Hi, city air teams and two university groups keep asking us for the same thing: a hexacopter that monitors air quality and radios the readings down live. They want fine dust (PM2.5 and PM10), NO2, SO2, CO2 and VOCs, with a stop of about 5 s at each waypoint. They also want steady zoom video of whatever is smoking, from straight down to 20° above the horizon. We'd build 50 a year, to order.

With camera and sensors it should weigh 11 kg at most, and lift another 2.5 kg of the customer's instruments. Those clamp to a pair of 12 mm tubes at 155 mm centres, so please give them that. It runs on six-cell packs (22.2 V), should hover on 1100 W without the extra load, and stay up at least 15 minutes. Our landing mat allows 1.7 m from tip to tip. One person has to get it into an estate car without tools and with the propellers on: 900 mm circle, 700 mm high. Make the arms and frame good for the lift of a 26 kg craft, because we'll want bigger motors later. A level landing at 2 m/s with full load mustn't bend anything. It works in full sun and will get caught in a shower now and then.

Parts and shop time should stay under €6,000 a craft, and tooling for the whole thing under €5,000. We have a general engineering shop: lathes, mills, press brake, welding, printers, woodworking, a laser and a forming table. Outside suppliers do castings, mouldings, carbon laminate, forgings, extrusions, circuit boards and surface finishing.

**Design reasoning**

**What has to be lifted, and by how much air**

I start with mass, because it sets the rotors. My budget is 9.2 kg with camera and sensors. Adding up the pieces comes nearer 9.9 kg, so I size for 9.9 kg, and for 12.4 kg with the customer's 2.5 kg.

At 9.9 kg each rotor carries 9.9 × 9.81 / 6 = 16.2 N. A 19 inch propeller (483 mm) sweeps 0.183 m², which gives an ideal 98 W a rotor, or 589 W for six. With 55% efficiency from pack to air that is 1070 W. A 15 inch propeller would need 19/15 of that, about 1360 W, which breaks the 1100 W limit. With 21 inch propellers and the same tip gap the craft spreads 1.69 m and uses up the landing mat. So it is 19 inch, with neighbouring hubs 530 mm apart, 47 mm between tips and a spread of 1.54 m.

A 335 rpm/V motor gives just under 0.029 N m an ampere: about 0.58 N m at 20 A and 0.85 N m at the 30 A to which I limit each speed controller. I estimate 36 N of thrust at that peak. Hover at 12.4 kg takes 20.3 N, so about 0.48 N m, inside the continuous rating. All six lift about 214 N, which is 2.2 times the craft's weight and 1.75 times its loaded weight.

**Packing six arms**

The arms are 391 mm from fold to motor, but their roots stand only 150 mm apart round the body. Folded sideways, each would cross its neighbours' roots. Plug-in arms would mean six power connectors to mate at every site. Folding downward uses the empty space beside the landing gear.

Each arm stands 8° up in flight and swings down 83°. At 90° the side pods would run into the skids; at 83° their lids pass 8 mm outside them. The propellers turn across their arms first, and the bundle then fits a circle of about 800 mm. The folded pods reach 408 mm below the folds, so the folds sit 420 mm above the undersides of the rubber feet. That fixes the leg length.

For the lock I consider a threaded collar, but it carries the flight load and can be left loose. Instead, thrust presses the arm's knuckle against a shoulder of its root block. A sprung hook then only carries the arm's weight and landing shocks. The hook's pivot and the pin that it catches lie at the same height, so the pull has no lever to open it. Two nested disc springs press the knuckle on a fibre washer, so that an unlatched arm doesn't drop on a hand.

**Arms and frame for 26 kg**

A sixth of 26 kg is 42.5 N at each motor, more than today's motors give. The tube is 25 × 1 mm. At the knuckle's mouth the moment is 42.5 × 0.328 = 13.9 N m, and on a section modulus of 435 mm³ that is 32 MPa. The tube bends 1.3 mm.

At the fold the moment is 16.6 N m. Two 2 mm plates, 44 mm apart at mid-thickness, take it as a pair of 380 N forces. A single plate would need ribs. The gap between the two also holds the root blocks and the lower part of the pack, which stands in a well and lifts out once its plug is pulled, the canopy is off and the two straps are open.

Carbon tube for arms, legs and skids would save about 0.3 kg, some 3% of the craft. I spend the money on sensors and use aluminium, which also takes pins and clamps well.

**Landing**

The full craft brings 12.4 × 2² / 2 = 25 J. A leg of 18 × 1 mm tube, 376 mm from its socket's mouth to the skid, stores σ²IL/(6Ec²). In 7075 that is 5.3 J, or 21 J for four; in 6061 it would be about 7 J in all. So legs and skids are 7075. A brace over each leg socket shares the bending between both plates.

The legs can't do it alone. At their yield point the craft would see about 25 g, while the arm locks are sized for 20 g, or 2430 N. At that force the legs hold 21 × 0.8² = 13 J, and next to nothing where the feet grip and can't slide apart. The feet would have to give some 20 mm (2 × 25 J / 2430 N), and their rubber is only 7 mm thick. So under each foot I glue a pad of closed-cell foam, 40 × 56 mm and 45 mm high, of a grade that yields to half its height at 0.25 MPa. Four pads then push back with 4 × 2240 mm² × 0.25 MPa = 2240 N, and have taken up 2240 N × 22.5 mm / 2 = 25 J. The craft's own weight adds nearly 3 J on the way, which brings the peak to about 2360 N, or 19 g.

**Clean air to the cells, and a steady picture**

The two 12 mm rails hang in rubber rings, with the camera in front and the sensor box behind. Before the cells the sample may touch only fluoropolymers, so the gas hood is PTFE, the seals are FKM and the filter has a PTFE membrane in PFA. Pump and silicone hose come after the cells. The hood holds about 9 ml and the pump draws 5 ml/s, so the air changes every 2 s. The particle counter has its own fan.

The camera sits in an 80 mm ball on three direct-drive motors. The ball weighs about 0.2 kg; if its balance is 3 mm out, pitch needs 0.006 N m against 0.03 rated. The roll and yaw motors give 0.06 N m. The pitch motor locates the ball, and a 688 bearing on the other side floats, so the two sides don't fight. A slip ring leaves yaw endless. The gimbal hangs on four rubber dampers.

**Making fifty**

The plates are laser-cut. Root blocks, knuckles, latches and pods are milled: 300 a year of each doesn't pay for dies, and their bores need machining anyway. The body takes seven different shells. A mould for each would break the tooling limit, so they are printed in ASA, which stands sunlight, and divided to suit the printer. The canopy is the large glossy piece, so it is formed from sheet over one tool and painted.

**Wires, assembly and service**

A power pair and a signal lead run inside each arm tube. Folding takes 16 mm of lead, and two lazy turns in the tube hold 22 mm. Rubber sleeves guard the bores. The pack's plug at the tail is the isolator. The fuses face a hatch in the keel.

Each arm is built with its root block and screwed to the bottom plate as a unit. Then come the distribution board, lower shells, leg sockets and hangers, the top plate with autopilot and radio, and the upper shells. Skids, rails, gimbal, sensor box, pack and canopy follow, then the propellers, and the pack's plug goes in last. The compass sits on a 100 mm mast, away from the power leads. Its cable has 400 mm of slack, so the canopy can be laid aside while plugged in.

**Check against the brief**

- Spread: met, 1.54 m of 1.7 m. Packed: met, about 800 mm across of 900 and 676 mm high of 700, without tools.
- Mass: 9.9 kg by estimate, under 11 kg; to be weighed.
- Extra 2.5 kg: thrust is 1.75 times the loaded weight by estimate; to be tested. The 12 mm tubes at 155 mm are met, but only about 99 mm of rail lies bare between camera plate and sensor tray, and below the plate the camera's turning arm sweeps some 28 mm of that. The buyer has yet to say whether the instruments fit there; if not, the rails must grow.
- Hover on 1100 W: to be tested. My 1070 W leaves almost nothing for the electronics. If it goes over, carbon tubes would save some 50 W.
- 15 minutes: to be tested. 80% of 444 Wh at 1100 W gives 19 minutes; with the extra 2.5 kg, at about 1500 W, it gives 14. Must the 15 hold with that load too? A bigger pack would push the hover past 1100 W.
- Lift of 26 kg: met by arms and frame, with 32 MPa in the tube and under 10 of plain pull in the plates' tabs, to which their own bending adds some 30 (yield 276), and under 1 kN across the 6 mm fold pin, or some 33 MPa of shear where it's tapped (yield about 140). Full throttle may double these, which still holds. The present motors lift only about 22 kg.
- Landing at 2 m/s: to be tested. By my sum the foam pads stop the full craft at about 19 g, and the arm locks are sized for 20 g. That leaves little to spare, so a drop test on a floor that grips has to prove the foam's grade. Without the extra 2.5 kg the same pads give nearly 22 g, so the locks must first be made good for that.
- Camera view: met looking ahead, straight down to 25° up (20° asked). Looking aft, the sensor tray hides what lies more than about 16° up, so the nose has to point at the smoke. Steadiness at full zoom: to be tested.
- 5 s samples: missed. The air changes more than twice, but NO2, SO2 and CO2 cells like these commonly take 15 to 30 s to settle. The mission computer must reckon the end value from their rise; how well is to be tested. The inlet stands in the rotors' wash and reads mixed air; for the air of one spot it needs a PTFE hose out of the wash.
- Readings: each pollutant has its sensor, but city NO2 and SO2 often lie below 0.1 ppm, about the least that such cells resolve. Their maker must confirm the range, or finer cells go in. The live radio link is to be tested.
- Sun and showers: to be tested. The motors are open and the upper shells have vents. How hot pack and radio get under the dark canopy has to be worked out.
- Cost: not costed. Aluminium tube, printed shells and few tools serve it, but parts and shop time must still be priced against €6,000, and tooling against €5,000.

Other trade-offs are mine too. On damper balls like the gimbal's the light autopilot would bounce at an estimated 85 to 126 Hz, close to rotor and blade frequencies, which can upset its gyros and bring the craft down. So it is taped flat to the top plate, and I buy one whose gyros sit on soft mounts inside the case. The vibration log of a tied-down run has to confirm this before the first flight. The battery plug carries 110 A continuously, so full throttle is for seconds only: after 5 s the autopilot holds the pack to 110 A by the power module's reading. That is 2440 W, which by estimate still lifts 1.4 times the loaded weight. A short in a motor lead could set it alight, so each arm has its own 40 A fuse under the distribution board, which carries the 30 A peak. The pack's maker has yet to state the short-circuit current that these fuses must be able to break. The hose barb has a short thread in soft PTFE, and the upper tail shell has a very thin spot at its rim; both walls must be thickened, and the barb needs a longer thread to use its own.

Still to do before release:
- In the drawings: arm locks for 22 g, a longer thread for the hose barb, and thicker walls there and at the upper tail shell's rim.
- In software: reckoned gas readings and the 110 A limit.

design.py (build123d, millimetres) builds the pieces and their assembly, and ends with product, the parts list, where each made piece names the folder of its shop programs. Its other words: bodies: what moves as one, the first standing still; joins: how the copies of a body hold; joints: a tree, each at 0 in the pose drawn; after: joints that move first; holds_by: the pair that keeps a setting, or hand, or load; stops: copies that meet at the end of a range; springs: their two ends; cables: drawn only; order: each copy with the way it comes from, and how far; show: about six seconds of the product at work; in_place: wound, tied or threaded where it sits; carries: the load of its use; yearly: how many are made in a year; spec: the ratings, loads, sizes and flows of such a product; drives: what moves each axis; tools: tool points with their payload; balances: it walks, flies, swims or balances; tolerances: datums, sizes and fits that matter, by piece. Part 1 of 4:

FILE: design.py
"""Air-quality hexacopter: six folding arms, a domed body, two skids, a ball camera and a pumped gas sensor."""

import functools
import math

from build123d import *

# The nose points to -y. The arms count anticlockwise from +x.

ON = (Align.CENTER, Align.CENTER, Align.MIN)
UNDER = (Align.CENTER, Align.CENTER, Align.MAX)
CLEAR = {2: 2.4, 2.5: 2.9, 3: 3.4}  # ISO 273 clearance holes
PITCH = {2: 0.4, 2.5: 0.45, 3: 0.5, 4: 0.7, 5: 0.8}
PILOT = {2.2: 1.7, 2.9: 2.3}  # for thread-forming screws
LEAD_IN = 0.5
NUT_POCKET, COUNTERSINK = 5.8, 6.72  # for an M3 nut, and for an ISO 10642 M3 head
PIN, PIN_L, PIN_PRESS, PIN_RUN, PIN_GUIDE = 3, 20, 2.98, 3.03, (3.4, 5)  # ISO 8734 hardened dowels; a wider mouth guides them in

# Arms
ARMS, DIHEDRAL, FOLD = 6, 8, 83  # folded, the side pods lie just outside the skids
PIVOT_R, PIVOT_Z, PIVOT_D = 150, 465, 6  # the fold's axis
TUBE_D, TUBE_WALL, TUBE_FROM, TUBE_L, TUBE_LIFT = 25, 1, 20, 330, 13
TUBE_SEAT, PIN_PLAY = 25.1, 0.1
TUBE_PIN, KNUCKLE_PIN_AT, POD_PIN_AT = (3, 4), 42, -47  # a spring pin at each end of the tube sets the rotor's axis
MOTOR_AT = 391
PROP_ANGLES = (72, 100, 112, 76, 81, 114)
PROP_PARK = 82  # for folding: each blade then lies over its neighbour's

# Fold: sizes run outward and upward from the pivot
BLOCK_IN, BLOCK_FACE, BLOCK_OUT, BLOCK_LOW, BLOCK_TOP = -42, -9, 8, -6, 36
BLOCK_WEB, BLOCK_W, BLOCK_FLARE, BLOCK_FLARE_R, BLOCK_CORNER = 26, 38, (-25, -15), 8, 8
CHIN, HEEL_FROM, HEEL_RELIEF = (-15, -13), 9, 0.5  # the folded stop bears from 9 to 13 under the pivot
BLOCK_BORE, BLOCK_BORE_Z, BLOCK_THREAD = 13, 9, 8
BLOCK_SCREW_T = 9.5
BLOCK_SCREWS = [(u, t) for u in (-38, -20) for t in (-BLOCK_SCREW_T, BLOCK_SCREW_T)]
FAIRING_SCREWS = [(-29, t) for t in (-BLOCK_SCREW_T, BLOCK_SCREW_T)]
CAP_SCREWS = [(-3, t) for t in (-16, 16)]
KNUCKLE_W, KNUCKLE_FRONT, KNUCKLE_TOP, KNUCKLE_BORE, FORK_W = 25, 12, 34, 15, 26
SLEEVE_D, SLEEVE_END, BELL_AT, BELL_R, KNUCKLE_SLEEVE_L = 33, 63, -8.2, 4, 10
PIVOT_PLAY, PIVOT_HEAD, PIVOT_STEP, PIVOT_KEY, PIVOT_THREAD, PIVOT_DRAW, PIVOT_BREAK = 0.04, (11, 2), 8, (4, 3), 10, 0.3, 0.3
# Two nested disc springs press the knuckle on a fibre washer with 1.2 kN: the fold slips at 2.6 N m, and the arm's weight gives 1.5
DISC_OD, DISC_ID, DISC_T, DISC_H, DISCS, DISC_PRESS, DISC_SEAT = 12.5, 6.2, 0.7, 1, 2, 0.2, (12.7, 2)  # DIN 2093 A
FRICTION_D, FRICTION_T = 15, (FORK_W - KNUCKLE_W) / 2
LATCH_AT, LATCH_T, LATCH_SLOT, LATCH_FLOOR, LATCH_PRESS = (-31, 29), 6, 6.4, 21, 8
STRIKE_AT, STRIKE_SLOT_END, BUTTON_TOP = (-4.5, 29), 9, 51
FOLD_PLAY = 0.4  # at rest an arm hangs on its latch; thrust lifts it so many degrees, 0.2 mm at the hook, to its stop
SPRING_AT, SPRING_SEAT, SPRING_POCKET = -21, 17, 4.6
SPRING_D, SPRING_WIRE, SPRING_COILS, SPRING_FITTED, SPRING_FREE = 4.2, 0.6, 6, 9, 11

# Motor pod, about the point where the motor's axis meets the tube's
POD_D, POD_H, POD_WALL, POD_ROOF, POD_NECK, POD_BLEND, POD_BORE = 62, 26, 2.5, 4, -39, 10, 16
SOCKET_D, SOCKET_END, POD_BORE_END = 29, -79, -15
SLEEVE_L, COIL_R, COIL_FROM, COIL_PITCH = 14, 7, 100, 80  # the leads' rubber sleeves, and their slack in the tube
LUGS, LUG_Z, LUG_R, LUG_W, RIB_Z = (-69, -51), -19.5, 4.5, 11, -16
SLIT_W, SLIT_SAW, SLIT_END = 1.5, 40, (-48, -31)
LID_T, LID_PCD, LID_BOSS, LID_THREAD = 1.5, 54, 4, 6
LEAD_HOLE_AT, LEAD_HOLE = 21, 10
MOTOR_D, MOTOR_H, MOTOR_BASE, MOTOR_FOOT, MOTOR_PCD, MOTOR_OPEN = 58, 25, 50, 5.5, 25, 11  # four M3 on 25, the usual motor base
MOTOR_SHAFT, MOTOR_TUBE, MOTOR_BEARING, STATOR_D, MOTOR_SLOTS, MOTOR_POLES = 4, 18, (11, 4), 50, 24, 28
PROP_HUB, PROP_HUB_H, PROP_PCD = (40, 27), 8, 12  # bore 4 and two M3 at 12, the usual propeller seat
PROP_PITCH, PROP_COVER = 145, (24, 14)
# radius, leading edge, trailing edge, thickness, height of the chord where it crosses the blade's axis, share of the full twist
BLADE_ROWS = [(11, 13, -13, 7.5, 4, 0), (22, 13.5, -13.5, 7.5, 4, 0.1), (35, 15, -16, 6.5, 5, 0.4), (52, 18, -22, 5, 6.5, 0.8), (74, 20, -28, 4.5, 8, 1), (100, 19.5, -30, 4, 8.5, 1),
              (130, 18, -27, 3.5, 9, 1), (165, 16, -22, 3, 10, 1), (200, 14, -17, 2.4, 11, 1), (225, 12, -13, 2, 12, 1), (236, 10.5, -10.5, 1.6, 12.5, 1), (241.5, 6.5, -6.5, 1.2, 13, 1)]
ESC, ESC_AT = (32, 24, 8), -3

# Centre frame
PLATE_T = 2
FLOOR_Z, TOP_Z = PIVOT_Z + BLOCK_LOW, PIVOT_Z + BLOCK_TOP
DECK_Z, SHELF_Z = FLOOR_Z - PLATE_T, TOP_Z + PLATE_T
PLATE_PLAN, TAB_END, TAB_W = (98, 124, 130), PIVOT_R + CHIN[0], 34
STANDOFF_D, STANDOFF_L, STANDOFF_THREAD = 6, BLOCK_TOP - BLOCK_LOW, 8
CABLE_SLOT = (84, 106, 12)
WIRE_HOLE, WIRE_BORE = 8, 5.5
RISER_AT, RISER_L, RISER_LEADS = (50, 12), 18, (5.5, 18.5)  # an oval grommet each side, which passes a 10-way JST-GH plug
WINDOWS = [(66, 82), (84, 50)]  # with the pack out, a hand reaches the distribution board's plugs through these
BATTERY, BATTERY_PAD, BATTERY_WELL, WELL_TRIM = (80, 190, 68), (76, 26, 3), (86, 194), (70, 8, 6)
STRAP_Y, STRAP_W, STRAP_T = 55, 20, 1.5
PLUG_Y, PLUG, PLUG_FOOT, PLUG_FOOT_Y, PLUG_SCREW_YS = 124, (33, 24, 15), (28, 10, 6), -19, (-9.5, -3.5)  # QS8 chassis plug, from its face
PLUG_POLE, PLUG_PIN, PACK_PLUG_L, PACK_LEAD, PACK_LEAD_Z = 9, (8, 14), 30, 5, 512
PLUG_SLEEVE, PLUG_WELL = 11, (11.2, 15)  # the pack's half is the female one, and both halves are shrouded
BOARD_T, BOARD_CORNER, PACK_VOLTS = 1.6, 3, 22.2
PDB, PDB_POST_AT, PDB_DROP, PDB_MAIN, THROTTLE_R = (88, 76), (39, 33), 20, 8, 34.5
THROTTLE_PLUG, THROTTLE_BEND = 6, 6  # depth of a throttle plug under the board, and radius of the side arms' leads from it
ARM_SOCKET_R, XT60 = (12, 20, 20, 12, 20, 20), (15.4, 7.2, 4.2)  # XT60PW: from its pins to its mouth, pitch, height of its axis
PDB_SOCKETS = {"gimbal": (0, -33), "radio": (-33, -17), "computer": (-33, 17), "signals": (33, -17), "autopilot": (33, 17), "module": (0, 32), "sensor": (-29, 33)}
PDB_Z = DECK_Z - PDB_DROP - BOARD_T
ARM_FUSE, ARM_FUSE_R = (10, 3, 3), 22  # under the board, between the arms' sockets
POST_AF, HATCH_POST_L, HATCH_POST_STUD, HATCH_POST_DEPTH = 5.5, 15, 6, 6  # M3 hexagon standoffs
HATCH, HATCH_GAP, HATCH_Z = (90, 78), 0.4, PDB_Z - HATCH_POST_L - LID_T
POWER_MODULE, POWER_MODULE_Y = (26, 22, 26), 55
DAMPER_H, DAMPER_D, DAMPER_HOLE = 12, 14, 7
AUTOPILOT, AUTOPILOT_X = (36, 54, 14), 75
RADIO, RADIO_X, COMPUTER, COMPUTER_X = (40, 66, 16), -76, (24, 60, 12), -69
LIGHT_HOLE_Y, AERIAL_HOLE_AT, KEY_HOLE = 116, (62, 50), 4
MOUNT, MOUNT_BORE_Z, MOUNT_AT, MOUNT_UP_Y, MAST_LEAD = 12, 3.5, (56, -72), -63, 3  # the mast's lead is tied at both ends of its loop

# Body
WALL, SEAM_Z, SEAM_GAP, RIM_Z, HULL_LOW = 2, 495, 0.4, 516, 452.5
HULL_PLAN, HULL_SPLIT = (105, 131, 138), 107  # half width, half length, distance to the slanted sides
ROOT_IN = (100, 515, 26, 32.5, 30, 444)  # radius; top and its half width; half width at the seam; at the bottom; bottom
ROOT_OUT = (164, 510.5, 20, 24.5, 22.5, 456.5)
ROOT_END = (157, 162, 159)  # radius of the end face at the top, the seam and the bottom
ROOT_MOUTH, ROOT_BEVEL, PIVOT_ACCESS = BLOCK_W + 1, 1.5, 12
BELLY_ROWS = [(-126, 52, 9, 429), (-62, 57, 38, 420.5), (-60.5, 57, 38, 419), (-40, 57, 48, 419), (5, 57, 48, 419)]  # y, half width above, below, bottom
RELIEF_Y, RELIEF_Z, RELIEF_BOSS, RELIEF_ROOM = 110, 426, (20, 5), 14  # where the payloads' leads leave the keel
RELIEF_HOLE, RELIEF_FLATS, RELIEF_PANEL, RELIEF_HEAD, RELIEF_TAIL, CORD = 10, 9, 1.6, (13, 5.6), 8.4, 5  # strain relief bushing 10 x 9; a 6-way JST-GH plug passes its hole
VENT, VENT_YS, VENT_Z = (2.5, 10), range(50, 90, 7), 505  # air for the bay under the canopy
LIGHT_Z, LIGHT = 485, (16, 3)
AERIAL_AT, AERIAL_D, AERIAL_LUG, AERIAL_Z = (130, 37), 7, (469, 485), (383, 515)
CANOPY_WALL, CANOPY_SIDE, CANOPY_LEAN, SPINE_TAPER = 1.7, 104, 10, 0.03
NOSE_FULL, SPINE_TAIL_FULL, LOBE_TAIL_FULL = 2.6, 2.1, 1.6  # 2 is an ellipse
SPINE_ROWS = [(-40, 129.5, 41.5), (0, 130, 43), (40, 129.5, 41.5)]  # x, half length, height
LOBE_ROWS = [(52, 128, 34), (70, 117.5, 32), (86, 108.5, 28), (97, 102, 23), (106, 97, 16)]
BAND_W, BAND_RISE = 36, 1
WELL_ROWS = [(4.6, 0, 0.7), (5.3, 2.5, 0.5), (8.5, 7, 0.45), (11, 15, 0.7)]  # a screw's well: radius, height, share of the wall that lies outside it
POST_AT, POST_L, POST_THREAD = (50, -12), 40, 10  # ahead of the middle, so that the canopy fits one way only
SHOULDER, SHOULDER_HEAD, SHOULDER_THREAD, CANOPY_HOLE, CANOPY_LIP = (4, 4), (7, 3), 7, 6, 1.4  # shoulder screws in grommets
WELL_FLOOR = SHELF_Z + POST_L + (SHOULDER[1] + CANOPY_WALL) / 2
MAST_Y, MAST_PAD_D, MAST_PAD_Z = -30, 30, 44
MAST_D, MAST_WALL, MAST_L, MAST_SEAT, FOOT_THREAD = 8, 1, 100, 8.1, (12, 1)
MAST_FOOT, MAST_FOOT_H, MAST_STUB, MAST_SINK = 24, 14, 15, 12
FOOT_SPIGOT, FOOT_RELIEF, MAST_NUT, MAST_SLEEVE_L = 1.5, (0.8, 2), (17, 4), 18
DOUBLER, DOUBLER_Z, GLUE_LINE = (72, 84, 24), 34.5, 0.1
PUCK_D, PUCK_H, PUCK_SOCKET, PUCK_SCREW_R, PUCK_LIGHT_R, PUCK_LIGHT = 71, 11, (14, 13), 30, 28, 5
GNSS, GNSS_BOARD, GNSS_SCREWS = (50, 8), 3, [(-18, -8), (18, -8)]
MAST_PIN, MAST_PIN_Z, FOOT_PIN, FOOT_PIN_R, FOOT_PIN_SINK = (2, 4), 5, (2, 10), 9, 2.5  # spring pins fix the compass's heading

# Landing gear
LEG_AT, LEG_SPLAY, LEG_D, LEG_WALL, LEG_L, LEG_SEAT = (79, 60), 22, 18, 1, 400, 18.1
LEG_HEAD_D, LEG_HEAD_L, LEG_SOCKET_D, LEG_SOCKET_L, LEG_SINK, LEG_BOLT = 30, 18, 25, 52, 16, 38
LEG_SCREW_AT, LEG_SHIFT, LEG_THREAD, BRACE_W, BRACE_FOOT, BRACE_WEB = (6.5, 7), 1.5, 7.5, 22, 4, 6
SKID_L, FOOT_D, FOOT_L, FOOT_BORE, FOOT_DEEP = 400, 31, 66, 17.2, 56
FOOT_PAD, FOOT_PAD_GRIP, FOOT_PAD_AT = (40, 56, 45), 8, 175  # closed-cell foam that yields to half its height at 0.25 MPa
TEE_D, TEE_L, TEE_H, TEE_BORE, TEE_LEG_BOLT, TEE_SKID_BOLT = 24, 44, 48, 18.3, 34, 15
LEG_REACH = (DECK_Z - FOOT_PAD[2] - FOOT_D / 2) / math.cos(math.radians(LEG_SPLAY))
CLIP_AT, CLIP_H, CLIP_SCREW, CLIP_LUG_W, CLIP_REACH, CLIP_NUT_SINK = 216, 32, (12.5, 9), 11, 31, 2

# Payload rails: 12 mm tubes at the usual 155 mm centres
RAIL_D, RAIL_WALL, RAIL_X, RAIL_Z, RAIL_L, RAIL_BREAK = 12, 1, 77.5, 367, 288, 0.3
HANGER_Y, HANGER_T, HANGER_W, HANGER_EYE, HANGER_HOLE, HANGER_SCREW, HANGER_THREAD = 82, 6, 20, 24, 16, 5.5, 8
CLAMP_D, CLAMP_L, CLAMP_FOOT, CLAMP_SCREW, CLAMP_LUG, CLAMP_NUT_SINK = 18, 10, 13, 11.5, 17, 4
TRAY_Z = RAIL_Z - CLAMP_FOOT
GIMBAL_CLAMPS, SENSOR_CLAMPS = (-93, -71), (44, 100)

# Gimbal: heights count from the ball's centre
BALL_Y, BALL_R, BALL_FLAT, BALL_TILT = -110, 40, 36, 60
PITCH_RANGE = [BALL_TILT - 90, BALL_TILT + 25]  # from straight down to 25 degrees over the horizon
PEG_D, PEG_H, PEG_R, PEG_ROOM = 5, 2.5, 14.5, 13  # the pitch's end stop, and the degrees that it needs beyond the range
LENS_Z, LENS_D, LENS_T, BALL_SCREW_Y = 37.5, 24, 1.5, 27
CAMERA, CAMERA_X, CAMERA_BACK = (32, 36, 44), -1, -22
BIG_MOTOR, SMALL_MOTOR = (35, 15, 9, 19), (28, 14.5, 4, 11)  # diameter, height, bore, screw circle
RIM, RIM_PLAY, ROTOR_SINK, AXLE_FLOAT = 1.5, 0.1, 1, 0.3  # a rim or a seat centres each motor's face
YOKE_IN, YOKE_OUT, YOKE_BACK, YOKE_H, YOKE_PAD, YOKE_CORNER, GROOVE_W, SCREW_GRIP = 36.5, 45.5, 50, 22, 34, 38, 4.6, 5
AXLE_FLANGE, AXLE_SHANK, AXLE_SCREW, AXLE_BEARING = (24, 2), 10, 8.5, (8, 16, 5)  # bearing 688
# The pitch motor locates the ball, and the 688 is its floating bearing: the outer ring turns under the load and is tight, the inner ring stands still and slides
AXLE_SEAT, BEARING_SEAT = 7.99, 15.93  # the middle of 8 g6, and a press in plastic; shoulders shut the bearing in
YAW_HUB_D, YAW_HUB, YAW_ARM_W, YAW_ARM_T, YAW_BEND = 46, (46, 55), 24, 8, 22
YAW_WEB, ROLL_BACK = YAW_HUB[1] + BIG_MOTOR[1], YOKE_BACK + BIG_MOTOR[1]
BASE_W, BASE_CUT, BASE_Z, BASE_SCREW_AT = 72, 10, (85, 104), (28, 27)
CONTROLLER, CONTROLLER_Y, CONTROLLER_Z, CONTROLLER_SCREW, CONTROLLER_EAR, CONTROLLER_PORT, YAW_LEAD_Y = (48, 48, 8), 9, 92, 20.5, 4, 11, 14
GIMBAL_DAMPER_AT, DIAMOND, PILLAR_R = (17, 17), 52, 42
BALL_Z = TRAY_Z + STANDOFF_L - DAMPER_H - PLATE_T - BASE_Z[1]

# Air sensing unit, about the middle of its underside
BOX_Y, BOX, BOX_POST_AT = 88, (116, 104, 40), (52, 46)
SENSOR_BOARD, SENSOR_BOARD_Y, SENSOR_BOARD_Z, SENSOR_BOARD_HOLES = (94, 56), 20, 7, [(x, y) for x in (-42, 42) for y in (-23, -3)]
CELL_D, CELL_H, CELL_XS, CELL_Y = 20, 16.6, (-36, -12, 12, 36), 35  # 4-series gas cells
CELL_PIN, CELL_PIN_HOLE, CELL_PCD, CELL_PIN_L, CELL_SOCKET_LIP = 1.5, 2.4, 13.5, 4.3, 0.4
CELL_TOP = SENSOR_BOARD_Z + BOARD_T + CELL_SOCKET_LIP + CELL_H
CELL_KEY = 45  # 4-series pins lie unevenly; the optical cells have the odd pin on the other side
HOOD, HOOD_Z, HOOD_CORNERS, HOOD_BORE, HOOD_CHAMBER = (98, 26), (CELL_TOP - 6, 38), (3, 12), 20.3, (16, 35.5)
SEAL_CORD, SEAL_GROOVE, SEAL_Z = 1.5, (22.4, 2), CELL_TOP - 3
GAS_Z, GAS_BORE, GALLERY, PUMP_NOZZLE, HOSE = 31, 2.5, (7.9, 78), (4.6, 7), (4, 6)
BARB_THREAD, BARB_HEX, BARB = (5, 4.5), (8, 4), (4.8, 14)
FILTER, FILTER_STEM, FILTER_HOLE, FILTER_LIP = (18, 6), (8, 16), 11, 1.2  # for a 13 mm membrane
PAD, EXHAUST_L = (12, 3), 25
PUMP, PUMP_Y, DUST, DUST_AT = (20, 20, 36), -32, (50, 38, 21), (-21, -31)
GX_AT, GX_THREAD, GX_FRONT, GX_BACK, GX_FLANGE, GX_BORE, GX_NUT, GX_PLUG = (14, 20), (12, 1), 9.5, 6.5, (15, 2), 9.6, (14, 2), (13, 35)  # GX12
SENSOR_SOCKETS = {"supply": (10, -22), "dust": (-21, -22), "pump": (34, -22)}


def fourfold(x, y):
    return [(x, y), (-x, y), (-x, -y), (x, -y)]


def polar(r, angle):
    return r * math.cos(math.radians(angle)), r * math.sin(math.radians(angle))


def turn(p, angle, about=(0, 0)):
    (c, s), x, y = polar(1, angle), p[0] - about[0], p[1] - about[1]
    return about[0] + x * c - y * s, about[1] + x * s + y * c


def ring(d, count, start=0):
    return [polar(d / 2, start + 360 * i / count) for i in range(count)]


def at_roots(spots, arms=range(ARMS)):
    """Places that are given from a fold's pivot, in the body's plan."""
    return [turn((PIVOT_R + u, t), 360 / ARMS * k) for k in arms for u, t in spots]


def octagon(plan, inset=0):
    """The body's plan: its slanted sides stand square to the front and rear arms."""
    x, y, r = (v - inset for v in plan)
    c, s = polar(1, 360 / ARMS)
    side, nose = (x, (r - x * c) / s), ((r - y * s) / c, y)
    return [side, nose, (-nose[0], y), (-x, side[1]), (-x, -side[1]), (-nose[0], -y), (nose[0], -y), (x, -side[1])]


def tapped(size, depth):
    """A blind tapped hole at each current place, drilled three pitches deeper."""
    Cylinder(size / 2, depth, align=UNDER, mode=Mode.SUBTRACT)
    Cylinder((size - PITCH[size]) / 2, depth + 3 * PITCH[size], align=UNDER, mode=Mode.SUBTRACT)


def dowel_hole(width):
    """Down through a web, from each current place on its face."""
    Cylinder(PIN_PRESS / 2, width, align=UNDER, mode=Mode.SUBTRACT)
    Cylinder(PIN_GUIDE[0] / 2, PIN_GUIDE[1], align=UNDER, mode=Mode.SUBTRACT)


def motor_rim(motor):
    """Centres a gimbal motor's face; up from each current place."""
    Cylinder(motor[0] / 2 + RIM_PLAY + RIM, RIM, align=ON)
    Cylinder(motor[0] / 2 + RIM_PLAY, RIM, align=ON, mode=Mode.SUBTRACT)


def motor_pad(motor):
    return motor[0] / 2 + RIM_PLAY + RIM


def facing(origin, normal):
    return Location(Plane(origin, z_dir=normal))


LID_SCREWS = ring(LID_PCD, 4, 45)
CELL_PINS = {hand: [polar(CELL_PCD / 2, a) for a in (90, 90 + hand * CELL_KEY, 270)] for hand in (1, -1)}
CELL_HANDS = (1, 1, -1, -1)  # the air meets NO2 and SO2 first, then CO2 and VOC
CELL_SOCKETS = [(x + dx, CELL_Y - SENSOR_BOARD_Y + dy) for x, hand in zip(CELL_XS, CELL_HANDS) for dx, dy in CELL_PINS[hand]]
PADS = [(-CELL_XS[-1], CELL_Y), (CELL_XS[-1], CELL_Y), (CELL_XS[-1], PUMP_Y)]
CONTROLLER_SCREWS = fourfold(CONTROLLER_SCREW, CONTROLLER_SCREW)
RISERS = fourfold(*RISER_AT)[:2]
STANDOFFS = fourfold(52, 36) + fourfold(20, 115)
LEG_SCREWS = [(LEG_SHIFT + x, y) for x, y in fourfold(*LEG_SCREW_AT)]
LEG_HOLES = [p for x, y in LEG_SCREWS for p in fourfold(LEG_AT[0] + x, LEG_AT[1] + y)]
BRACES, BRACE_SCREWS = fourfold(LEG_AT[0] + LEG_SHIFT, LEG_AT[1]), ring(2 * LEG_SCREW_AT[0], 2)
BRACE_HOLES = [(x + dx, y + dy) for x, y in BRACES for dx, dy in BRACE_SCREWS]
TOP_WIRE_HOLES = [*fourfold(*AERIAL_HOLE_AT)[:2], *ring(2 * LIGHT_HOLE_Y, 2, 90)]
HANGER_HOLES = [p for x in (-HANGER_SCREW, HANGER_SCREW) for p in fourfold(RAIL_X + x, HANGER_Y)]
PLUG_HOLES = [(0, PLUG_Y + y) for y in PLUG_SCREW_YS]
POSTS = [(side * POST_AT[0], POST_AT[1]) for side in (-1, 1)]
PILLARS = [polar(PILLAR_R, a) for a in (0, 90, 180)]


# ---- Fold and arm ----

def root_block_plan():
    with BuildSketch() as plan:
        half = [(BLOCK_IN, BLOCK_WEB / 2), (BLOCK_FLARE[0], BLOCK_WEB / 2), (BLOCK_FLARE[1], BLOCK_W / 2), (BLOCK_OUT, BLOCK_W / 2)]
        Polygon(*[(u, -t) for u, t in half], *half[::-1], align=None)
        corners = plan.vertices().group_by(Axis.X)
        fillet(corners[1] + corners[2], BLOCK_FLARE_R)
        fillet(plan.vertices().group_by(Axis.X)[0], 2)
    return plan.sketch


def root_block_side():
    with BuildSketch() as side:
        Polygon((BLOCK_IN, BLOCK_LOW), (CHIN[0], BLOCK_LOW), CHIN, (BLOCK_OUT, CHIN[1]), (BLOCK_OUT, BLOCK_TOP), (BLOCK_IN, BLOCK_TOP), align=None)
        fillet(side.vertices().group_by(Axis.X)[-1], BLOCK_CORNER)
    return side.sketch


def make_root_block():
    """Stands between the plates, squared by its chin on the bottom plate's edge. Thrust presses the knuckle against its face; the latch rocks in its slot."""
    with BuildPart() as block:
        extrude(Plane.XY.offset(CHIN[1]) * root_block_plan(), BLOCK_TOP - CHIN[1])
        extrude(Plane.XZ * root_block_side(), BLOCK_W, both=True, mode=Mode.INTERSECT)
        with Locations((BLOCK_FACE, 0, 0)):
            Box(30, FORK_W, 100, align=(Align.MIN, Align.CENTER, Align.CENTER), mode=Mode.SUBTRACT)
        with Locations((0, 0, LATCH_FLOOR)):
            Box(100, LATCH_SLOT, 30, align=ON, mode=Mode.SUBTRACT)
        with Locations((SPRING_AT, 0, SPRING_SEAT)):
            Cylinder(SPRING_POCKET / 2, 10, align=ON, mode=Mode.SUBTRACT)
        with Locations(facing((0, 0, BLOCK_BORE_Z), (1, 0, 0))):
            Hole(BLOCK_BORE / 2)
        with Locations(Plane.XZ):
            Hole(PIVOT_D / 2)
            Cylinder(PIVOT_STEP / 2, BLOCK_W, align=ON, mode=Mode.SUBTRACT)
            with Locations((*LATCH_AT, BLOCK_WEB / 2)):
                dowel_hole(BLOCK_WEB)
        with Locations([(u, t, BLOCK_TOP) for u, t in BLOCK_SCREWS], [facing((u, t, BLOCK_LOW), (0, 0, -1)) for u, t in BLOCK_SCREWS + FAIRING_SCREWS]):
            tapped(3, BLOCK_THREAD)
        with Locations([(u, t, BLOCK_TOP) for u, t in CAP_SCREWS]):
            tapped(2.5, BLOCK_THREAD)
    return block.part


def knuckle_side():
    """The head, seen along the pivot: its back is the stop in flight, its heel the stop when folded."""
    level = lambda p: turn(p, -DIHEDRAL)
    back = lambda up: level(turn((BLOCK_FACE, up), -FOLD_PLAY))
    heel = lambda along, relief=0: level(turn((BLOCK_FACE + relief, -along), FOLD))
    with BuildSketch() as side:
        Polygon(back(KNUCKLE_TOP), back(18), level((-8, -7)), heel(3, HEEL_RELIEF), heel(HEEL_FROM), heel(20), level((20, KNUCKLE_TOP)), align=None)
        fillet(side.vertices().sort_by(Axis.X)[0], 7)
        fillet(side.vertices().sort_by(Axis.Y)[-1], 1)
        with Locations((KNUCKLE_FRONT, 0)):
            Rectangle(40, 100, align=(Align.MIN, Align.CENTER), mode=Mode.SUBTRACT)
    return side.sketch


def make_knuckle():
    with BuildPart() as bell:  # the leads bend over this when the arm is folded
        with BuildSketch():
            with Locations((BELL_AT + BELL_R, 0)):
                Rectangle(3 * BELL_R, KNUCKLE_BORE / 2 + BELL_R, align=(Align.MAX, Align.MIN))
            with Locations((BELL_AT + BELL_R, KNUCKLE_BORE / 2 + BELL_R)):
                Circle(BELL_R, mode=Mode.SUBTRACT)
        revolve(axis=Axis.X)
    with BuildPart() as knuckle:
        extrude(Plane.XZ * knuckle_side(), KNUCKLE_W / 2, both=True)
        with BuildSketch(Plane.YZ.offset(KNUCKLE_FRONT)):
            with Locations((0, TUBE_LIFT)):
                Circle(SLEEVE_D / 2)
        extrude(amount=SLEEVE_END - KNUCKLE_FRONT)
        with Locations(facing((SLEEVE_END, 0, TUBE_LIFT), (1, 0, 0))):
            Hole(TUBE_SEAT / 2, SLEEVE_END - TUBE_FROM)
            Hole(KNUCKLE_BORE / 2)
        chamfer(knuckle.faces().sort_by(Axis.X)[-1].edges(), LEAD_IN)
        with Locations((0, 0, TUBE_LIFT)):
            add(bell.part, mode=Mode.SUBTRACT)
        with Locations((STRIKE_SLOT_END, 0, TUBE_LIFT)):
            Box(30, LATCH_SLOT, 30, align=(Align.MAX, Align.CENTER, Align.MIN), mode=Mode.SUBTRACT)
        with Locations(Plane.XZ):
            Hole(PIVOT_D / 2)
            with Locations((*turn(STRIKE_AT, -DIHEDRAL), KNUCKLE_W / 2)):
                dowel_hole(KNUCKLE_W)
            with Locations((0, 0, KNUCKLE_W / 2)):
                Cylinder(DISC_SEAT[0] / 2, DISC_SEAT[1], align=UNDER, mode=Mode.SUBTRACT)
            with Locations((KNUCKLE_PIN_AT, TUBE_LIFT)):
                Cylinder(TUBE_PIN[0] / 2, SLEEVE_D, align=ON, mode=Mode.SUBTRACT)
    return knuckle.part


def latch_side():
    """A rocker: its tail lies on the slot's floor while the hook holds, its belly when the button is down."""
    belly = lambda u: turn((u, LATCH_FLOOR), LATCH_PRESS, LATCH_AT)
    hook, throat, seat = STRIKE_AT[0] + PIN / 2 + 0.03, STRIKE_AT[1] - 2.2, SPRING_SEAT + SPRING_FITTED
    with BuildSketch() as side:
        with BuildLine():
            corners = [((-41, LATCH_FLOOR), 1), ((-37, LATCH_FLOOR), 0), ((-33, 24), 2), ((SPRING_AT - 4.5, 24), 0), ((SPRING_AT - 3.2, seat), 1.6), ((SPRING_AT + 3.2, seat), 1.6),
                       (belly(-17), 0), (belly(-7.8), 1.6), ((-5.5, 21.5), 1), ((4, 21.5), 1), ((4, 25), 0), ((hook + 1, 31), 0), ((hook, 31), 0), ((hook, throat), 1.6), ((-7, throat), 1.6),
                       ((-7, 33), 2), ((-2, BUTTON_TOP), 1.5), ((-10, BUTTON_TOP), 1.5), ((-13, 33.5), 2), ((-35, 33.5), 3), ((-41, 27), 2)]
            Polyline([p for p, _ in corners], close=True)
        make_face()
        for p, r in corners:
            if r:
                fillet(side.vertices().sort_by_distance(p)[0], r)
    return side.sketch


def make_latch():
    with BuildPart() as latch:
        extrude(latch_side(), LATCH_T / 2, both=True)
        with Locations(LATCH_AT):
            Hole(PIN_RUN / 2)
    return latch.part


def make_latch_spring():
    with BuildPart() as spring:
        Cylinder(SPRING_D / 2, SPRING_FITTED, align=ON)
        Hole(SPRING_D / 2 - SPRING_WIRE)
    return spring.part


DISC_FLOOR = DISC_SEAT[1] - KNUCKLE_W / 2
PIVOT_L, PIVOT_STEP_L = BLOCK_W - PIVOT_DRAW, BLOCK_W / 2 + DISC_FLOOR - DISC_H - (DISCS - 1) * DISC_T + DISC_PRESS


def make_pivot_pin():
    """A barrel nut, held by a key in its head. Its screw draws it tight on the cheeks, and its step then presses the disc springs."""
    with BuildPart() as pin:
        Cylinder((PIVOT_D - PIVOT_PLAY) / 2, PIVOT_L, align=ON)
        chamfer(pin.edges().sort_by(Axis.Z)[-1], PIVOT_BREAK)
        Cylinder((PIVOT_STEP - PIVOT_PLAY) / 2, PIVOT_STEP_L, align=ON)
        Cylinder(PIVOT_HEAD[0] / 2, PIVOT_HEAD[1], align=UNDER)
        chamfer(pin.edges().sort_by(Axis.Z)[0], PIVOT_BREAK)
        with Locations((0, 0, PIVOT_L)):
            tapped(4, PIVOT_THREAD)
        with BuildSketch(Plane.XY.offset(-PIVOT_HEAD[1])):
            RegularPolygon(PIVOT_KEY[0] / 2, 6, major_radius=False)
        extrude(amount=PIVOT_KEY[1], mode=Mode.SUBTRACT)
        with Locations((0, 0, -PIVOT_HEAD[1])):
            Cylinder(PIVOT_KEY[0] / 2 - 0.05, PIVOT_KEY[1] + 1.5, align=ON, mode=Mode.SUBTRACT)  # room for the broach's chips
    return pin.part


def make_disc_spring():
    """Drawn unloaded."""
    with BuildPart() as disc:
        with BuildSketch(Plane.XZ) as section:
            Polygon((DISC_OD / 2, 0), (DISC_OD / 2, DISC_T), (DISC_ID / 2, DISC_H), (DISC_ID / 2, DISC_H - DISC_T), align=None)
            fillet(section.vertices(), 0.12 * DISC_T)
        revolve(axis=Axis.Z)
    return disc.part


def make_friction_washer():
    with BuildPart() as washer:
        Cylinder(FRICTION_D / 2, FRICTION_T, align=ON)
        Hole(DISC_ID / 2)
    return washer.part


def tube(d, wall, length, holes=(), way=(0, 1, 0)):
    with BuildPart() as piece:
        Cylinder(d / 2, length, align=ON)
        Hole(d / 2 - wall)
        for z in holes:
            with Locations(facing((0, 0, z), way)):
                Hole(CLEAR[3] / 2)
    return piece.part


ARM_TUBE_HOLES = [KNUCKLE_PIN_AT - TUBE_FROM, MOTOR_AT + POD_PIN_AT - TUBE_FROM]
LEG_TUBE_HOLES = [LEG_BOLT - LEG_SINK, LEG_REACH - TEE_LEG_BOLT - LEG_SINK]
SKID_HOLES = [SKID_L / 2 + y + d for y in (-LEG_AT[1], LEG_AT[1]) for d in (-TEE_SKID_BOLT, TEE_SKID_BOLT)]


def pinned_tube(d, wall, length, holes, pin, way):
    """Its holes go through one wall only and lie in one line; nothing crosses the bore."""
    with BuildPart() as piece:
        add(tube(d, wall, length))
        with Locations([facing((0, 0, z), way) for z in holes]):
            Cylinder((pin + PIN_PLAY) / 2, d, align=ON, mode=Mode.SUBTRACT)
    return piece.part


def make_arm_tube():
    return pinned_tube(TUBE_D, TUBE_WALL, TUBE_L, ARM_TUBE_HOLES, TUBE_PIN[0], (0, -1, 0))


SOCKET_DEPTH = TUBE_FROM + TUBE_L - MOTOR_AT - SOCKET_END


def pod_plan():
    with BuildSketch() as plan:
        Circle(POD_D / 2)
        Rectangle(-POD_NECK, SOCKET_D, align=(Align.MAX, Align.CENTER))
        fillet(plan.vertices().filter_by(lambda v: POD_NECK + 1 < v.X < 0), POD_BLEND)
    return plan.sketch


def pod_room():
    with BuildSketch() as room:
        Circle(POD_D / 2 - POD_WALL)
        with Locations(LID_SCREWS):
            Circle(LID_BOSS, mode=Mode.SUBTRACT)
        fillet(room.vertices().filter_by(lambda v: abs(math.hypot(v.X, v.Y) - POD_D / 2 + POD_WALL) < 0.01), 5.5)
    return room.sketch


def socket_end():
    """The socket and the rib under it, seen along the tube."""
    with BuildSketch() as end:
        Circle(SOCKET_D / 2)
        Rectangle(LUG_W, LUG_R - LUG_Z, align=(Align.CENTER, Align.MAX))
        fillet(end.vertices().filter_by(lambda v: LUG_Z < v.Y < -1), 5.5)
    return end.sketch


def lug_waste():
    """What is cut from the rib to leave two round lugs."""
    with BuildSketch() as waste:
        with Locations((SOCKET_END - 10, RIB_Z)):
            Rectangle(POD_NECK - SOCKET_END + 20, 20, align=(Align.MIN, Align.MAX))
        with Locations([(x, LUG_Z + 5) for x in LUGS]):
            SlotCenterToCenter(10, 2 * LUG_R, rotation=90, mode=Mode.SUBTRACT)
        fillet(waste.vertices().filter_by(lambda v: abs(v.Y - RIB_Z) < 0.01 and SOCKET_END < v.X < POD_NECK), 3.2)
    return waste.sketch


def make_motor_pod():
    with BuildPart() as pod:
        extrude(pod_plan(), POD_H / 2, both=True)
        extrude(Plane.YZ.offset(SOCKET_END) * socket_end(), POD_NECK - SOCKET_END)
        extrude(Plane.XZ * lug_waste(), SOCKET_D, both=True, mode=Mode.SUBTRACT)
        extrude(Plane.XY.offset(-POD_H / 2) * pod_room(), POD_H - POD_ROOF, mode=Mode.SUBTRACT)
        with Locations(facing((SOCKET_END, 0, 0), (-1, 0, 0))):
            Cylinder(TUBE_SEAT / 2, SOCKET_DEPTH, align=UNDER, mode=Mode.SUBTRACT)
            Cylinder(POD_BORE / 2, POD_BORE_END - SOCKET_END, align=UNDER, mode=Mode.SUBTRACT)
            Cone(TUBE_SEAT / 2, TUBE_SEAT / 2 + LEAD_IN, LEAD_IN, align=UNDER, mode=Mode.SUBTRACT)
        with BuildSketch(Plane.XZ):
            with Locations((SLIT_END[0] - SLIT_SAW / 2, SLIT_END[1])):
                SlotCenterToCenter(SLIT_SAW, SLIT_SAW)
        extrude(amount=SLIT_W / 2, both=True, mode=Mode.SUBTRACT)
        with Locations([facing((x, 0, LUG_Z), (0, -1, 0)) for x in LUGS]):
            Hole(3 / 2)
            Cylinder(CLEAR[3] / 2, LUG_W, align=ON, mode=Mode.SUBTRACT)
        with Locations(facing((POD_PIN_AT, 0, 0), (0, -1, 0))):
            Cylinder(TUBE_PIN[0] / 2, SOCKET_D, align=ON, mode=Mode.SUBTRACT)
        with BuildSketch():
            Circle(MOTOR_OPEN / 2)
            with Locations(ring(MOTOR_PCD, 4, 45)):
                Circle(CLEAR[3] / 2)
            with Locations(ring(2 * LEAD_HOLE_AT, 4)):  # one for the leads, three for air
                Circle(LEAD_HOLE / 2)
        extrude(amount=POD_H, mode=Mode.SUBTRACT)
        with Locations([facing((x, y, -POD_H / 2), (0, 0, -1)) for x, y in LID_SCREWS]):
            tapped(2.5, LID_THREAD)
    return pod.part


def make_pod_lid():
    """Closes the pod, and is the speed controller's heat sink."""
    with BuildPart() as lid:
        with BuildSketch():
            Circle(POD_D / 2)
            with Locations(LID_SCREWS):
                Circle(CLEAR[2.5] / 2, mode=Mode.SUBTRACT)
            with Locations([(ESC_AT, y) for y in (-21, -16, 16, 21)]):
                SlotOverall(20, 2.5, mode=Mode.SUBTRACT)  # vents
        extrude(amount=LID_T)
    return lid.part


def make_speed_controller():
    with BuildPart() as esc:
        Box(*ESC, align=ON)
        fillet(esc.edges().filter_by(Axis.Z), 2)
        with Locations((0, 0, ESC[2])), GridLocations(0, 4, 1, 5):
            Box(ESC[0], 2, 1.5, align=UNDER, mode=Mode.SUBTRACT)
    return esc.part


# ---- Motor (bought) and propeller ----

MOTOR_BEARINGS = (1, 12)


def make_motor_base():
    with BuildPart() as base:
        with BuildSketch():
            Circle(MOTOR_BASE / 2)
            with Locations(ring(2 * LEAD_HOLE_AT + 4, 4)):
                Circle(8, mode=Mode.SUBTRACT)
        extrude(amount=MOTOR_FOOT)
        Cylinder(MOTOR_TUBE / 2, MOTOR_BEARINGS[1] + MOTOR_BEARING[1], align=ON)
        Hole(MOTOR_BEARING[0] / 2)
        with Locations(ring(MOTOR_PCD, 4, 45)):
            Hole(3 / 2)
    return base.part


def make_motor_stator():
    with BuildPart() as stator:
        with BuildSketch(Plane.XY.offset(MOTOR_FOOT + 1)):
            Circle(STATOR_D / 2)
            Circle(MOTOR_TUBE / 2, mode=Mode.SUBTRACT)
            with PolarLocations(STATOR_D / 2 - 4, MOTOR_SLOTS, 180 / MOTOR_SLOTS):
                Rectangle(12, 0.9, mode=Mode.SUBTRACT)
        extrude(amount=MOTOR_H - 12)
        with Locations((0, 0, MOTOR_BEARINGS[1] + MOTOR_BEARING[1])):
            Cylinder(13, 10, align=ON, mode=Mode.SUBTRACT)
    return stator.part


def make_motor_bearing():
    with BuildPart() as bearing:
        Cylinder(MOTOR_BEARING[0] / 2, MOTOR_BEARING[1], align=ON)
        Hole(MOTOR_SHAFT / 2 + 0.02)
    return bearing.part


def make_motor_ring():
    """The steel ring with its magnets."""
    with BuildPart() as rotor:
        with BuildSketch(Plane.XY.offset(MOTOR_FOOT + 0.5)):
            Circle(MOTOR_D / 2)
            RegularPolygon(STATOR_D / 2 + 0.4, MOTOR_POLES, major_radius=False, mode=Mode.SUBTRACT)
        extrude(amount=MOTOR_H - MOTOR_FOOT - 4.5)
    return rotor.part


def make_motor_bell():
    with BuildPart() as bell:
        with BuildSketch(Plane.XZ):
            r, top = MOTOR_D / 2, MOTOR_H
            Polygon((MOTOR_SHAFT / 2, top - 8), (10, top - 8), (10, top - 3.5), (r - 3, top - 3.5), (r - 3, top - 4), (r, top - 4), (r, top - 2.2), (r - 1, top - 1.2),
                    (11, top - 1), (11, top), (MOTOR_SHAFT / 2, top), align=None)
        revolve(axis=Axis.Z)
        with BuildSketch():
            with PolarLocations(18.5, 4, 45):
                Ellipse(6.5, 10)
        extrude(amount=MOTOR_H, mode=Mode.SUBTRACT)
        with Locations([(x, y, MOTOR_H) for x, y in ring(PROP_PCD, 2)]):
            Cylinder(3 / 2, 7, align=UNDER, mode=Mode.SUBTRACT)
    return bell.part


def make_motor_shaft():
    with BuildPart() as shaft:
        with Locations((0, 0, -1)):
            Cylinder(MOTOR_SHAFT / 2, MOTOR_H + PROP_HUB_H + PLATE_T + 1.5, align=ON)
        chamfer(shaft.edges().filter_by(GeomType.CIRCLE), 0.3)
        with Locations((0, 0, MOTOR_BEARINGS[0] - 0.1)):
            Cylinder(3.5, 0.6, align=UNDER)  # circlip
    return shaft.part


def aerofoil(r, lead, trail, thick, height, share, hand):
    twist = share * math.atan(PROP_PITCH / (2 * math.pi * r))
    stations = [(1 - math.cos(math.pi * i / 8)) / 2 for i in range(9)]
    def point(s, side):
        y = lead + (trail - lead) * s
        blunt, sharp = math.sqrt(s * (1 - s)), 1.3 * math.sqrt(s) * (1 - s)
        z = side * thick * (blunt + (sharp - blunt) * share) + share * 0.16 * (lead - trail) * s * (1 - s)
        return r, hand * y, height + y * math.tan(twist) + z
    return Wire([Edge.make_spline([point(s, side) for s in stations], parameters=list(range(9))) for side in (1, -1)])


def propeller(hand):
    """hand 1 turns anticlockwise, seen from above."""
    blade = Solid.make_loft([aerofoil(*row, hand) for row in BLADE_ROWS])
    with BuildPart() as prop:
        with BuildSketch():
            RectangleRounded(*PROP_HUB, 8)
        extrude(amount=PROP_HUB_H)
        fillet(prop.edges().filter_by(Axis.Z, reverse=True), 2)
        with PolarLocations(0, 2):
            add(blade)
        Hole(MOTOR_SHAFT / 2 + 0.02)
        with Locations(ring(PROP_PCD, 2)):
            Hole(3.1 / 2)
    return prop.part


def make_propeller_ccw():
    return propeller(1)


def make_propeller_cw():
    return propeller(-1)


def make_propeller_cover():
    """Spreads the screws' force over the hub"""
    with BuildPart() as cover:
        with BuildSketch():
            SlotOverall(*PROP_COVER)
            Circle(MOTOR_SHAFT / 2 + 0.15, mode=Mode.SUBTRACT)
            with Locations(ring(PROP_PCD, 2)):
                Circle(CLEAR[3] / 2, mode=Mode.SUBTRACT)
        extrude(amount=PLATE_T)
    return cover.part



def plate_plan():
    with BuildSketch() as plan:
        Polygon(*octagon(PLATE_PLAN), align=None)
        with PolarLocations(0, ARMS):
            Rectangle(TAB_END, TAB_W, align=(Align.MIN, Align.CENTER))
        fillet(plan.vertices(), 1.5)
        with Locations(at_roots(BLOCK_SCREWS), STANDOFFS):
            Circle(CLEAR[3] / 2, mode=Mode.SUBTRACT)
        with Locations(RISERS):
            SlotOverall(RISER_L, WIRE_HOLE, rotation=90, mode=Mode.SUBTRACT)
    return plan.sketch


def make_bottom_plate():
    with BuildPart() as plate:
        with BuildSketch():
            add(plate_plan())
            with Locations(at_roots(FAIRING_SCREWS), LEG_HOLES, HANGER_HOLES, PLUG_HOLES, fourfold(*PDB_POST_AT)):
                Circle(CLEAR[3] / 2, mode=Mode.SUBTRACT)
            with PolarLocations((CABLE_SLOT[0] + CABLE_SLOT[1]) / 2, ARMS):
                SlotOverall(CABLE_SLOT[1] - CABLE_SLOT[0], CABLE_SLOT[2], mode=Mode.SUBTRACT)
            with Locations(fourfold((BATTERY[0] + STRAP_T) / 2, STRAP_Y)):
                SlotOverall(STRAP_W + 4, 3, rotation=90, mode=Mode.SUBTRACT)
            with Locations((0, PLUG_Y + PLUG_FOOT_Y)):
                RectangleRounded(PLUG_FOOT[0] + 0.4, PLUG_FOOT[1] + 0.4, 1, mode=Mode.SUBTRACT)
            for window in WINDOWS:
                RectangleRounded(*window, 6, mode=Mode.SUBTRACT)
            with Locations((0, -90)):
                RectangleRounded(44, 30, 8, mode=Mode.SUBTRACT)
        extrude(amount=PLATE_T)
    return plate.part


def make_top_plate():
    with BuildPart() as plate:
        with BuildSketch():
            add(plate_plan())
            RectangleRounded(*BATTERY_WELL, 5, mode=Mode.SUBTRACT)
            with PolarLocations(TAB_END, ARMS):
                SlotOverall(12, LATCH_SLOT + 1, mode=Mode.SUBTRACT)
            with Locations(POSTS, BRACE_HOLES):
                Circle(CLEAR[3] / 2, mode=Mode.SUBTRACT)
            with Locations(TOP_WIRE_HOLES):
                Circle(WIRE_HOLE / 2, mode=Mode.SUBTRACT)
            with Locations(LEG_HOLES, HANGER_HOLES):
                Circle(KEY_HOLE / 2, mode=Mode.SUBTRACT)  # lets a key reach the screws of legs and hangers
        extrude(amount=PLATE_T)
    return plate.part


def make_standoff():
    with BuildPart() as standoff:
        Cylinder(STANDOFF_D / 2, STANDOFF_L, align=ON)
        with Locations((0, 0, STANDOFF_L), facing((0, 0, 0), (0, 0, -1))):
            tapped(3, STANDOFF_THREAD)
    return standoff.part


def hexagon_bar(length):
    with BuildPart() as bar:
        Cylinder(0.59 * POST_AF, length, align=ON)
        chamfer(bar.edges().filter_by(GeomType.CIRCLE), 0.08 * POST_AF)  # turned ends, which cut the hexagon's corners
        with BuildSketch():
            RegularPolygon(POST_AF / 2, 6, major_radius=False, rotation=30)
        extrude(amount=length, mode=Mode.INTERSECT)
    return bar.part


def make_board_post():
    with BuildPart() as post:
        add(hexagon_bar(PDB_DROP))
        Hole(3 / 2)
    return post.part


def make_canopy_post():
    with BuildPart() as post:
        add(hexagon_bar(POST_L))
        with Locations((0, 0, POST_L), facing((0, 0, 0), (0, 0, -1))):
            Hole(3 / 2, POST_THREAD)
    return post.part


def make_hatch_post():
    """Its stud holds the distribution board, its other end the hatch."""
    with BuildPart() as post:
        add(hexagon_bar(HATCH_POST_L))
        with Locations((0, 0, HATCH_POST_L)):
            Hole(3 / 2, HATCH_POST_DEPTH)
        Cylinder(3 / 2, HATCH_POST_STUD, align=UNDER)
        chamfer(post.edges().group_by(Axis.Z)[0], 0.3)
    return post.part


def make_hatch():
    """Lies flush in the keel, under the fuses; once unplugged, the distribution board comes out through its opening"""
    with BuildPart() as hatch:
        with BuildSketch():
            RectangleRounded(HATCH[0] - 2 * HATCH_GAP, HATCH[1] - 2 * HATCH_GAP, BOARD_CORNER)
            with Locations(fourfold(*PDB_POST_AT)):
                Circle(CLEAR[3] / 2, mode=Mode.SUBTRACT)
            with GridLocations(10, 32, 7, 2):
                SlotOverall(24, 3, rotation=90, mode=Mode.SUBTRACT)  # vents and drains
        extrude(amount=LID_T)
    return hatch.part


def relief_hole(play=0):
    with BuildSketch() as hole:
        Circle((RELIEF_HOLE - play) / 2)
        Rectangle(RELIEF_HOLE, RELIEF_FLATS - play, mode=Mode.INTERSECT)
    return hole.sketch

def make_strain_relief():
    """Two hinged halves grip the cord and snap into the panel."""
    with BuildPart() as bushing:
        extrude(relief_hole(0.2), -RELIEF_PANEL - 0.1)
        with Locations((0, 0, -RELIEF_TAIL)):
            Cone(RELIEF_HOLE / 2 - 0.9, RELIEF_HOLE / 2 + 0.5, RELIEF_TAIL - RELIEF_PANEL - 0.1, align=ON)
        Box(2 * RELIEF_HOLE, RELIEF_FLATS - 0.2, 2 * RELIEF_TAIL, mode=Mode.INTERSECT)
        with BuildSketch():
            Circle(RELIEF_HEAD[0] / 2)
            Rectangle(RELIEF_HEAD[0], RELIEF_FLATS + 2.4, mode=Mode.INTERSECT)
        extrude(amount=RELIEF_HEAD[1])
        fillet(bushing.faces().sort_by(Axis.Z)[-1].edges(), 0.8)
        Hole(CORD / 2)
        Box(2 * RELIEF_HOLE, 0.3, RELIEF_TAIL, align=UNDER, mode=Mode.SUBTRACT)
        Box(RELIEF_HEAD[0], 0.3, RELIEF_HEAD[1], align=(Align.MAX, Align.CENTER, Align.MIN), mode=Mode.SUBTRACT)
    return bushing.part


def board(size, *drillings):
    with BuildPart() as piece:
        with BuildSketch():
            RectangleRounded(*size, BOARD_CORNER)
            for spots, d in drillings:
                with Locations(spots):
                    Circle(d / 2, mode=Mode.SUBTRACT)
        extrude(amount=BOARD_T)
    return piece.part


def make_distribution_board():
    return board(PDB, (fourfold(*PDB_POST_AT), 3.2))


def make_arm_fuse():
    with BuildPart() as fuse:
        Box(*ARM_FUSE, align=UNDER)
    return fuse.part


def case(size, sockets=()):
    """A bought, cased unit. Each socket: its place on the case, the way it faces, its width."""
    with BuildPart() as unit:
        Box(*size, align=ON)
        fillet(unit.edges().filter_by(Axis.Z), 2)
        chamfer(unit.faces().sort_by(Axis.Z)[-1].edges(), 0.8)
        for spot, way, width in sockets:
            with Locations(Plane(spot, x_dir=(0, 1, 0) if way[0] else (1, 0, 0), z_dir=way)):
                Box(width, 4, 1, align=UNDER, mode=Mode.SUBTRACT)  # JST-GH
    return unit.part


def make_autopilot():
    x, y, z = AUTOPILOT
    return case(AUTOPILOT, [((-x / 2, v, z / 2), (-1, 0, 0), width) for v, width in zip(RISER_LEADS, (14, 11.5))] + [((0, s * y / 2, z / 2), (0, s, 0), 14) for s in (-1, 1)])


def make_radio():
    x, y, z = RADIO
    return case(RADIO, [((x / 2, v, z / 2), (1, 0, 0), 10) for v in RISER_LEADS] + [((0, s * y / 2, z / 2), (0, s, 0), 24) for s in (-1, 1)])


def make_computer():
    x, y, z = COMPUTER
    return case(COMPUTER, [((x / 2, RISER_LEADS[1], z / 2), (1, 0, 0), 10), ((0, RISER_LEADS[1], z), (0, 0, 1), 10)])


def make_power_module():
    return case(POWER_MODULE)


def make_damper():
    """A hollow silicone ball, with a neck and a lip at each end that snap through a plate."""
    with BuildPart() as damper:
        with BuildSketch(Plane.XZ):
            with Locations((0, DAMPER_H / 2)):
                Ellipse(DAMPER_D / 2, DAMPER_H / 2 + 2.5)
                Rectangle(DAMPER_D, DAMPER_H, mode=Mode.INTERSECT)
                Rectangle(DAMPER_HOLE, DAMPER_H + 2 * PLATE_T)
            with Locations((0, -PLATE_T - 0.75), (0, DAMPER_H + PLATE_T + 0.75)):
                Rectangle(DAMPER_HOLE + 2, 1.5)
            with Locations((0, DAMPER_H / 2)):
                Ellipse(DAMPER_D / 2 - 2, DAMPER_H / 2 - 1, mode=Mode.SUBTRACT)
            with Locations((2, 0)):
                Rectangle(20, 60, align=(Align.MIN, Align.CENTER), mode=Mode.INTERSECT)
        revolve(axis=Axis.Z)
    return damper.part


def make_battery():
    with BuildPart() as pack:
        Box(*BATTERY, align=ON)
        fillet(pack.edges(), 4)
    return pack.part


PLUG_POLES = [facing((x, 0, PLUG[2] / 2), (0, 1, 0)) for x in (-PLUG_POLE, PLUG_POLE)]


def make_battery_plug():
    """Faces aft through the tail, and is the craft's isolator. Its pins lie sunk in wells; its foot, with the solder cups, stands through the bottom plate."""
    with BuildPart() as plug:
        Box(*PLUG, align=(Align.CENTER, Align.MAX, Align.MIN))
        fillet(plug.edges().filter_by(Axis.Y).group_by(Axis.Z)[-1], 3)
        with BuildSketch():
            with Locations((0, PLUG_FOOT_Y)):
                RectangleRounded(*PLUG_FOOT[:2], 1)
        extrude(amount=-PLUG_FOOT[2])
        with Locations(PLUG_POLES):
            Hole(PLUG_WELL[0] / 2, PLUG_WELL[1])
            with Locations((0, 0, -PLUG_WELL[1])):
                Cylinder(PLUG_PIN[0] / 2 + 0.01, PLUG_PIN[1], align=ON)
        with Locations([(0, y) for y in PLUG_SCREW_YS]):
            Cylinder(3 / 2, 8, align=ON, mode=Mode.SUBTRACT)
    return plug.part


def make_pack_plug():
    """On the pack's own lead; it is pulled by hand, from outside. Its sockets are always live, and each lies sunk in an insulating sleeve."""
    with BuildPart() as plug:
        Box(PLUG[0], PACK_PLUG_L, PLUG[2], align=(Align.CENTER, Align.MIN, Align.MIN))
        fillet(plug.edges().filter_by(Axis.Y).group_by(Axis.Z)[-1], 3)
        with Locations(PLUG_POLES):
            Cylinder(PLUG_SLEEVE / 2, PLUG_PIN[1], align=UNDER)
            Cylinder(PLUG_PIN[0] / 2, PLUG_PIN[1], align=UNDER, mode=Mode.SUBTRACT)
        chamfer(plug.edges().group_by(Axis.Y)[0], LEAD_IN)
    return plug.part


def make_well_trim():
    """On each end of the well; the pack stands between the two."""
    with BuildPart() as trim:
        with BuildSketch(Plane.YZ):
            with Locations(((BATTERY[1] - BATTERY_WELL[1]) / 2, 0)):
                RectangleRounded(*WELL_TRIM[1:], 1.5, align=(Align.MIN, Align.CENTER))
            Rectangle(WELL_TRIM[1], PLATE_T, align=(Align.MIN, Align.CENTER), mode=Mode.SUBTRACT)
        extrude(amount=WELL_TRIM[0] / 2, both=True)
    return trim.part


def make_cable_mount():
    with BuildPart() as mount:
        Box(MOUNT, MOUNT, 1.5, align=ON)
        with Locations(facing((0, 0, MOUNT_BORE_Z), (0, 1, 0))):
            Cylinder(MAST_LEAD / 2 + 1, 4)
            Hole(MAST_LEAD / 2)
    return mount.part


def make_battery_pad():
    with BuildPart() as pad:
        with BuildSketch():
            RectangleRounded(*BATTERY_PAD[:2], 3)
        extrude(amount=BATTERY_PAD[2])
    return pad.part


def make_battery_strap():
    """Lies over the pack; each end is a sewn bar under a slot of the bottom plate."""
    high = PLATE_T + BATTERY_PAD[2] + BATTERY[2]
    with BuildPart() as strap:
        with BuildSketch(Plane.XZ):
            RectangleRounded(BATTERY[0] + 2 * STRAP_T, 2 * (high + STRAP_T), 4 + STRAP_T)
            RectangleRounded(BATTERY[0], 2 * high, 4, mode=Mode.SUBTRACT)
            Rectangle(200, 100, align=(Align.CENTER, Align.MAX), mode=Mode.SUBTRACT)
            with GridLocations(BATTERY[0] + STRAP_T, 0, 2, 1):
                Rectangle(7, STRAP_T, align=(Align.CENTER, Align.MAX))
        extrude(amount=STRAP_W / 2, both=True)
    return strap.part


# ---- Body shells ----

def root_body(upper, wall, start, bevelled=False):
    """One arm root's fairing above or below the seam, along +x; with wall, the room in it."""
    seam, out = SEAM_Z + (SEAM_GAP / 2 - bool(wall)) * (1 if upper else -1), []
    for r in (start + wall, ROOT_OUT[0]):
        _, top, w_top, w_seam, w_low, low = (a + (b - a) * (r - ROOT_IN[0]) / (ROOT_OUT[0] - ROOT_IN[0]) for a, b in zip(ROOT_IN, ROOT_OUT))
        z, w = (top - wall, w_top - wall) if upper else (low + wall, w_low - wall)
        with BuildSketch(Plane.YZ.offset(r)) as section:
            Polygon((wall - w_seam, seam), (w_seam - wall, seam), (w, z), (-w, z), align=None)
            fillet(section.vertices().group_by(Axis.Y)[-1 if upper else 0], (2.5 if upper else 4) - 0.75 * wall)
        out.append(section.sketch.face())
    end = (ROOT_END[0], ROOT_OUT[1]) if upper else (ROOT_END[2], ROOT_OUT[5])
    with BuildPart() as body:
        loft(out, ruled=True)
        slope = (end[0] - ROOT_END[1]) / (end[1] - SEAM_Z)
        split(bisect_by=Plane((ROOT_END[1] - wall, 0, SEAM_Z), z_dir=(1, 0, -slope)), keep=Keep.BOTTOM)
        if bevelled:
            split(bisect_by=Plane((end[0] - ROOT_BEVEL, 0, end[1]), z_dir=(1, 0, 1)).offset(-wall), keep=Keep.BOTTOM)
    return body.part


def core_body(levels, wall):
    sections = []
    for z, inset in levels:
        with BuildSketch(Plane.XY.offset(z)) as section:
            Polygon(*octagon(HULL_PLAN, inset + wall), align=None)
            fillet(section.vertices(), max(6 - wall, 1))
        sections.append(section.sketch.face())
    return Solid.make_loft([s.outer_wire() for s in sections], ruled=True)


def belly_body(wall):
    """The keel under the nose and the tail; it holds the distribution board."""
    sections = []
    for i, (y, above, below, low) in enumerate(BELLY_ROWS):
        with BuildSketch(Plane.XZ.offset(-y - wall * (i == 0))) as section:
            half = [(below - wall / 2, low + wall), (above - 1.3 * wall, HULL_LOW - 3 + wall / 2), (above - 1.3 * wall, HULL_LOW + 1 + 2 * wall)]
            Polygon(*half, *[(-x, z) for x, z in half[::-1]], align=None)
        sections.append(section.sketch.face().outer_wire())
    return Solid.make_loft(sections, ruled=True)


FRONT_ROOTS, SHOWN_ROOTS = (4, 5), (0, 3, 4, 5)


def root_mouth():
    """The opening through which the knuckle swings."""
    with BuildPart() as mouth:
        with BuildSketch(Plane.YZ.offset(PIVOT_R + CHIN[0] - 0.5)):
            with Locations((0, TOP_Z + 0.5)):
                RectangleRounded(ROOT_MOUTH, 100, 3, align=(Align.CENTER, Align.MAX))
        extrude(amount=40)
    return mouth.part
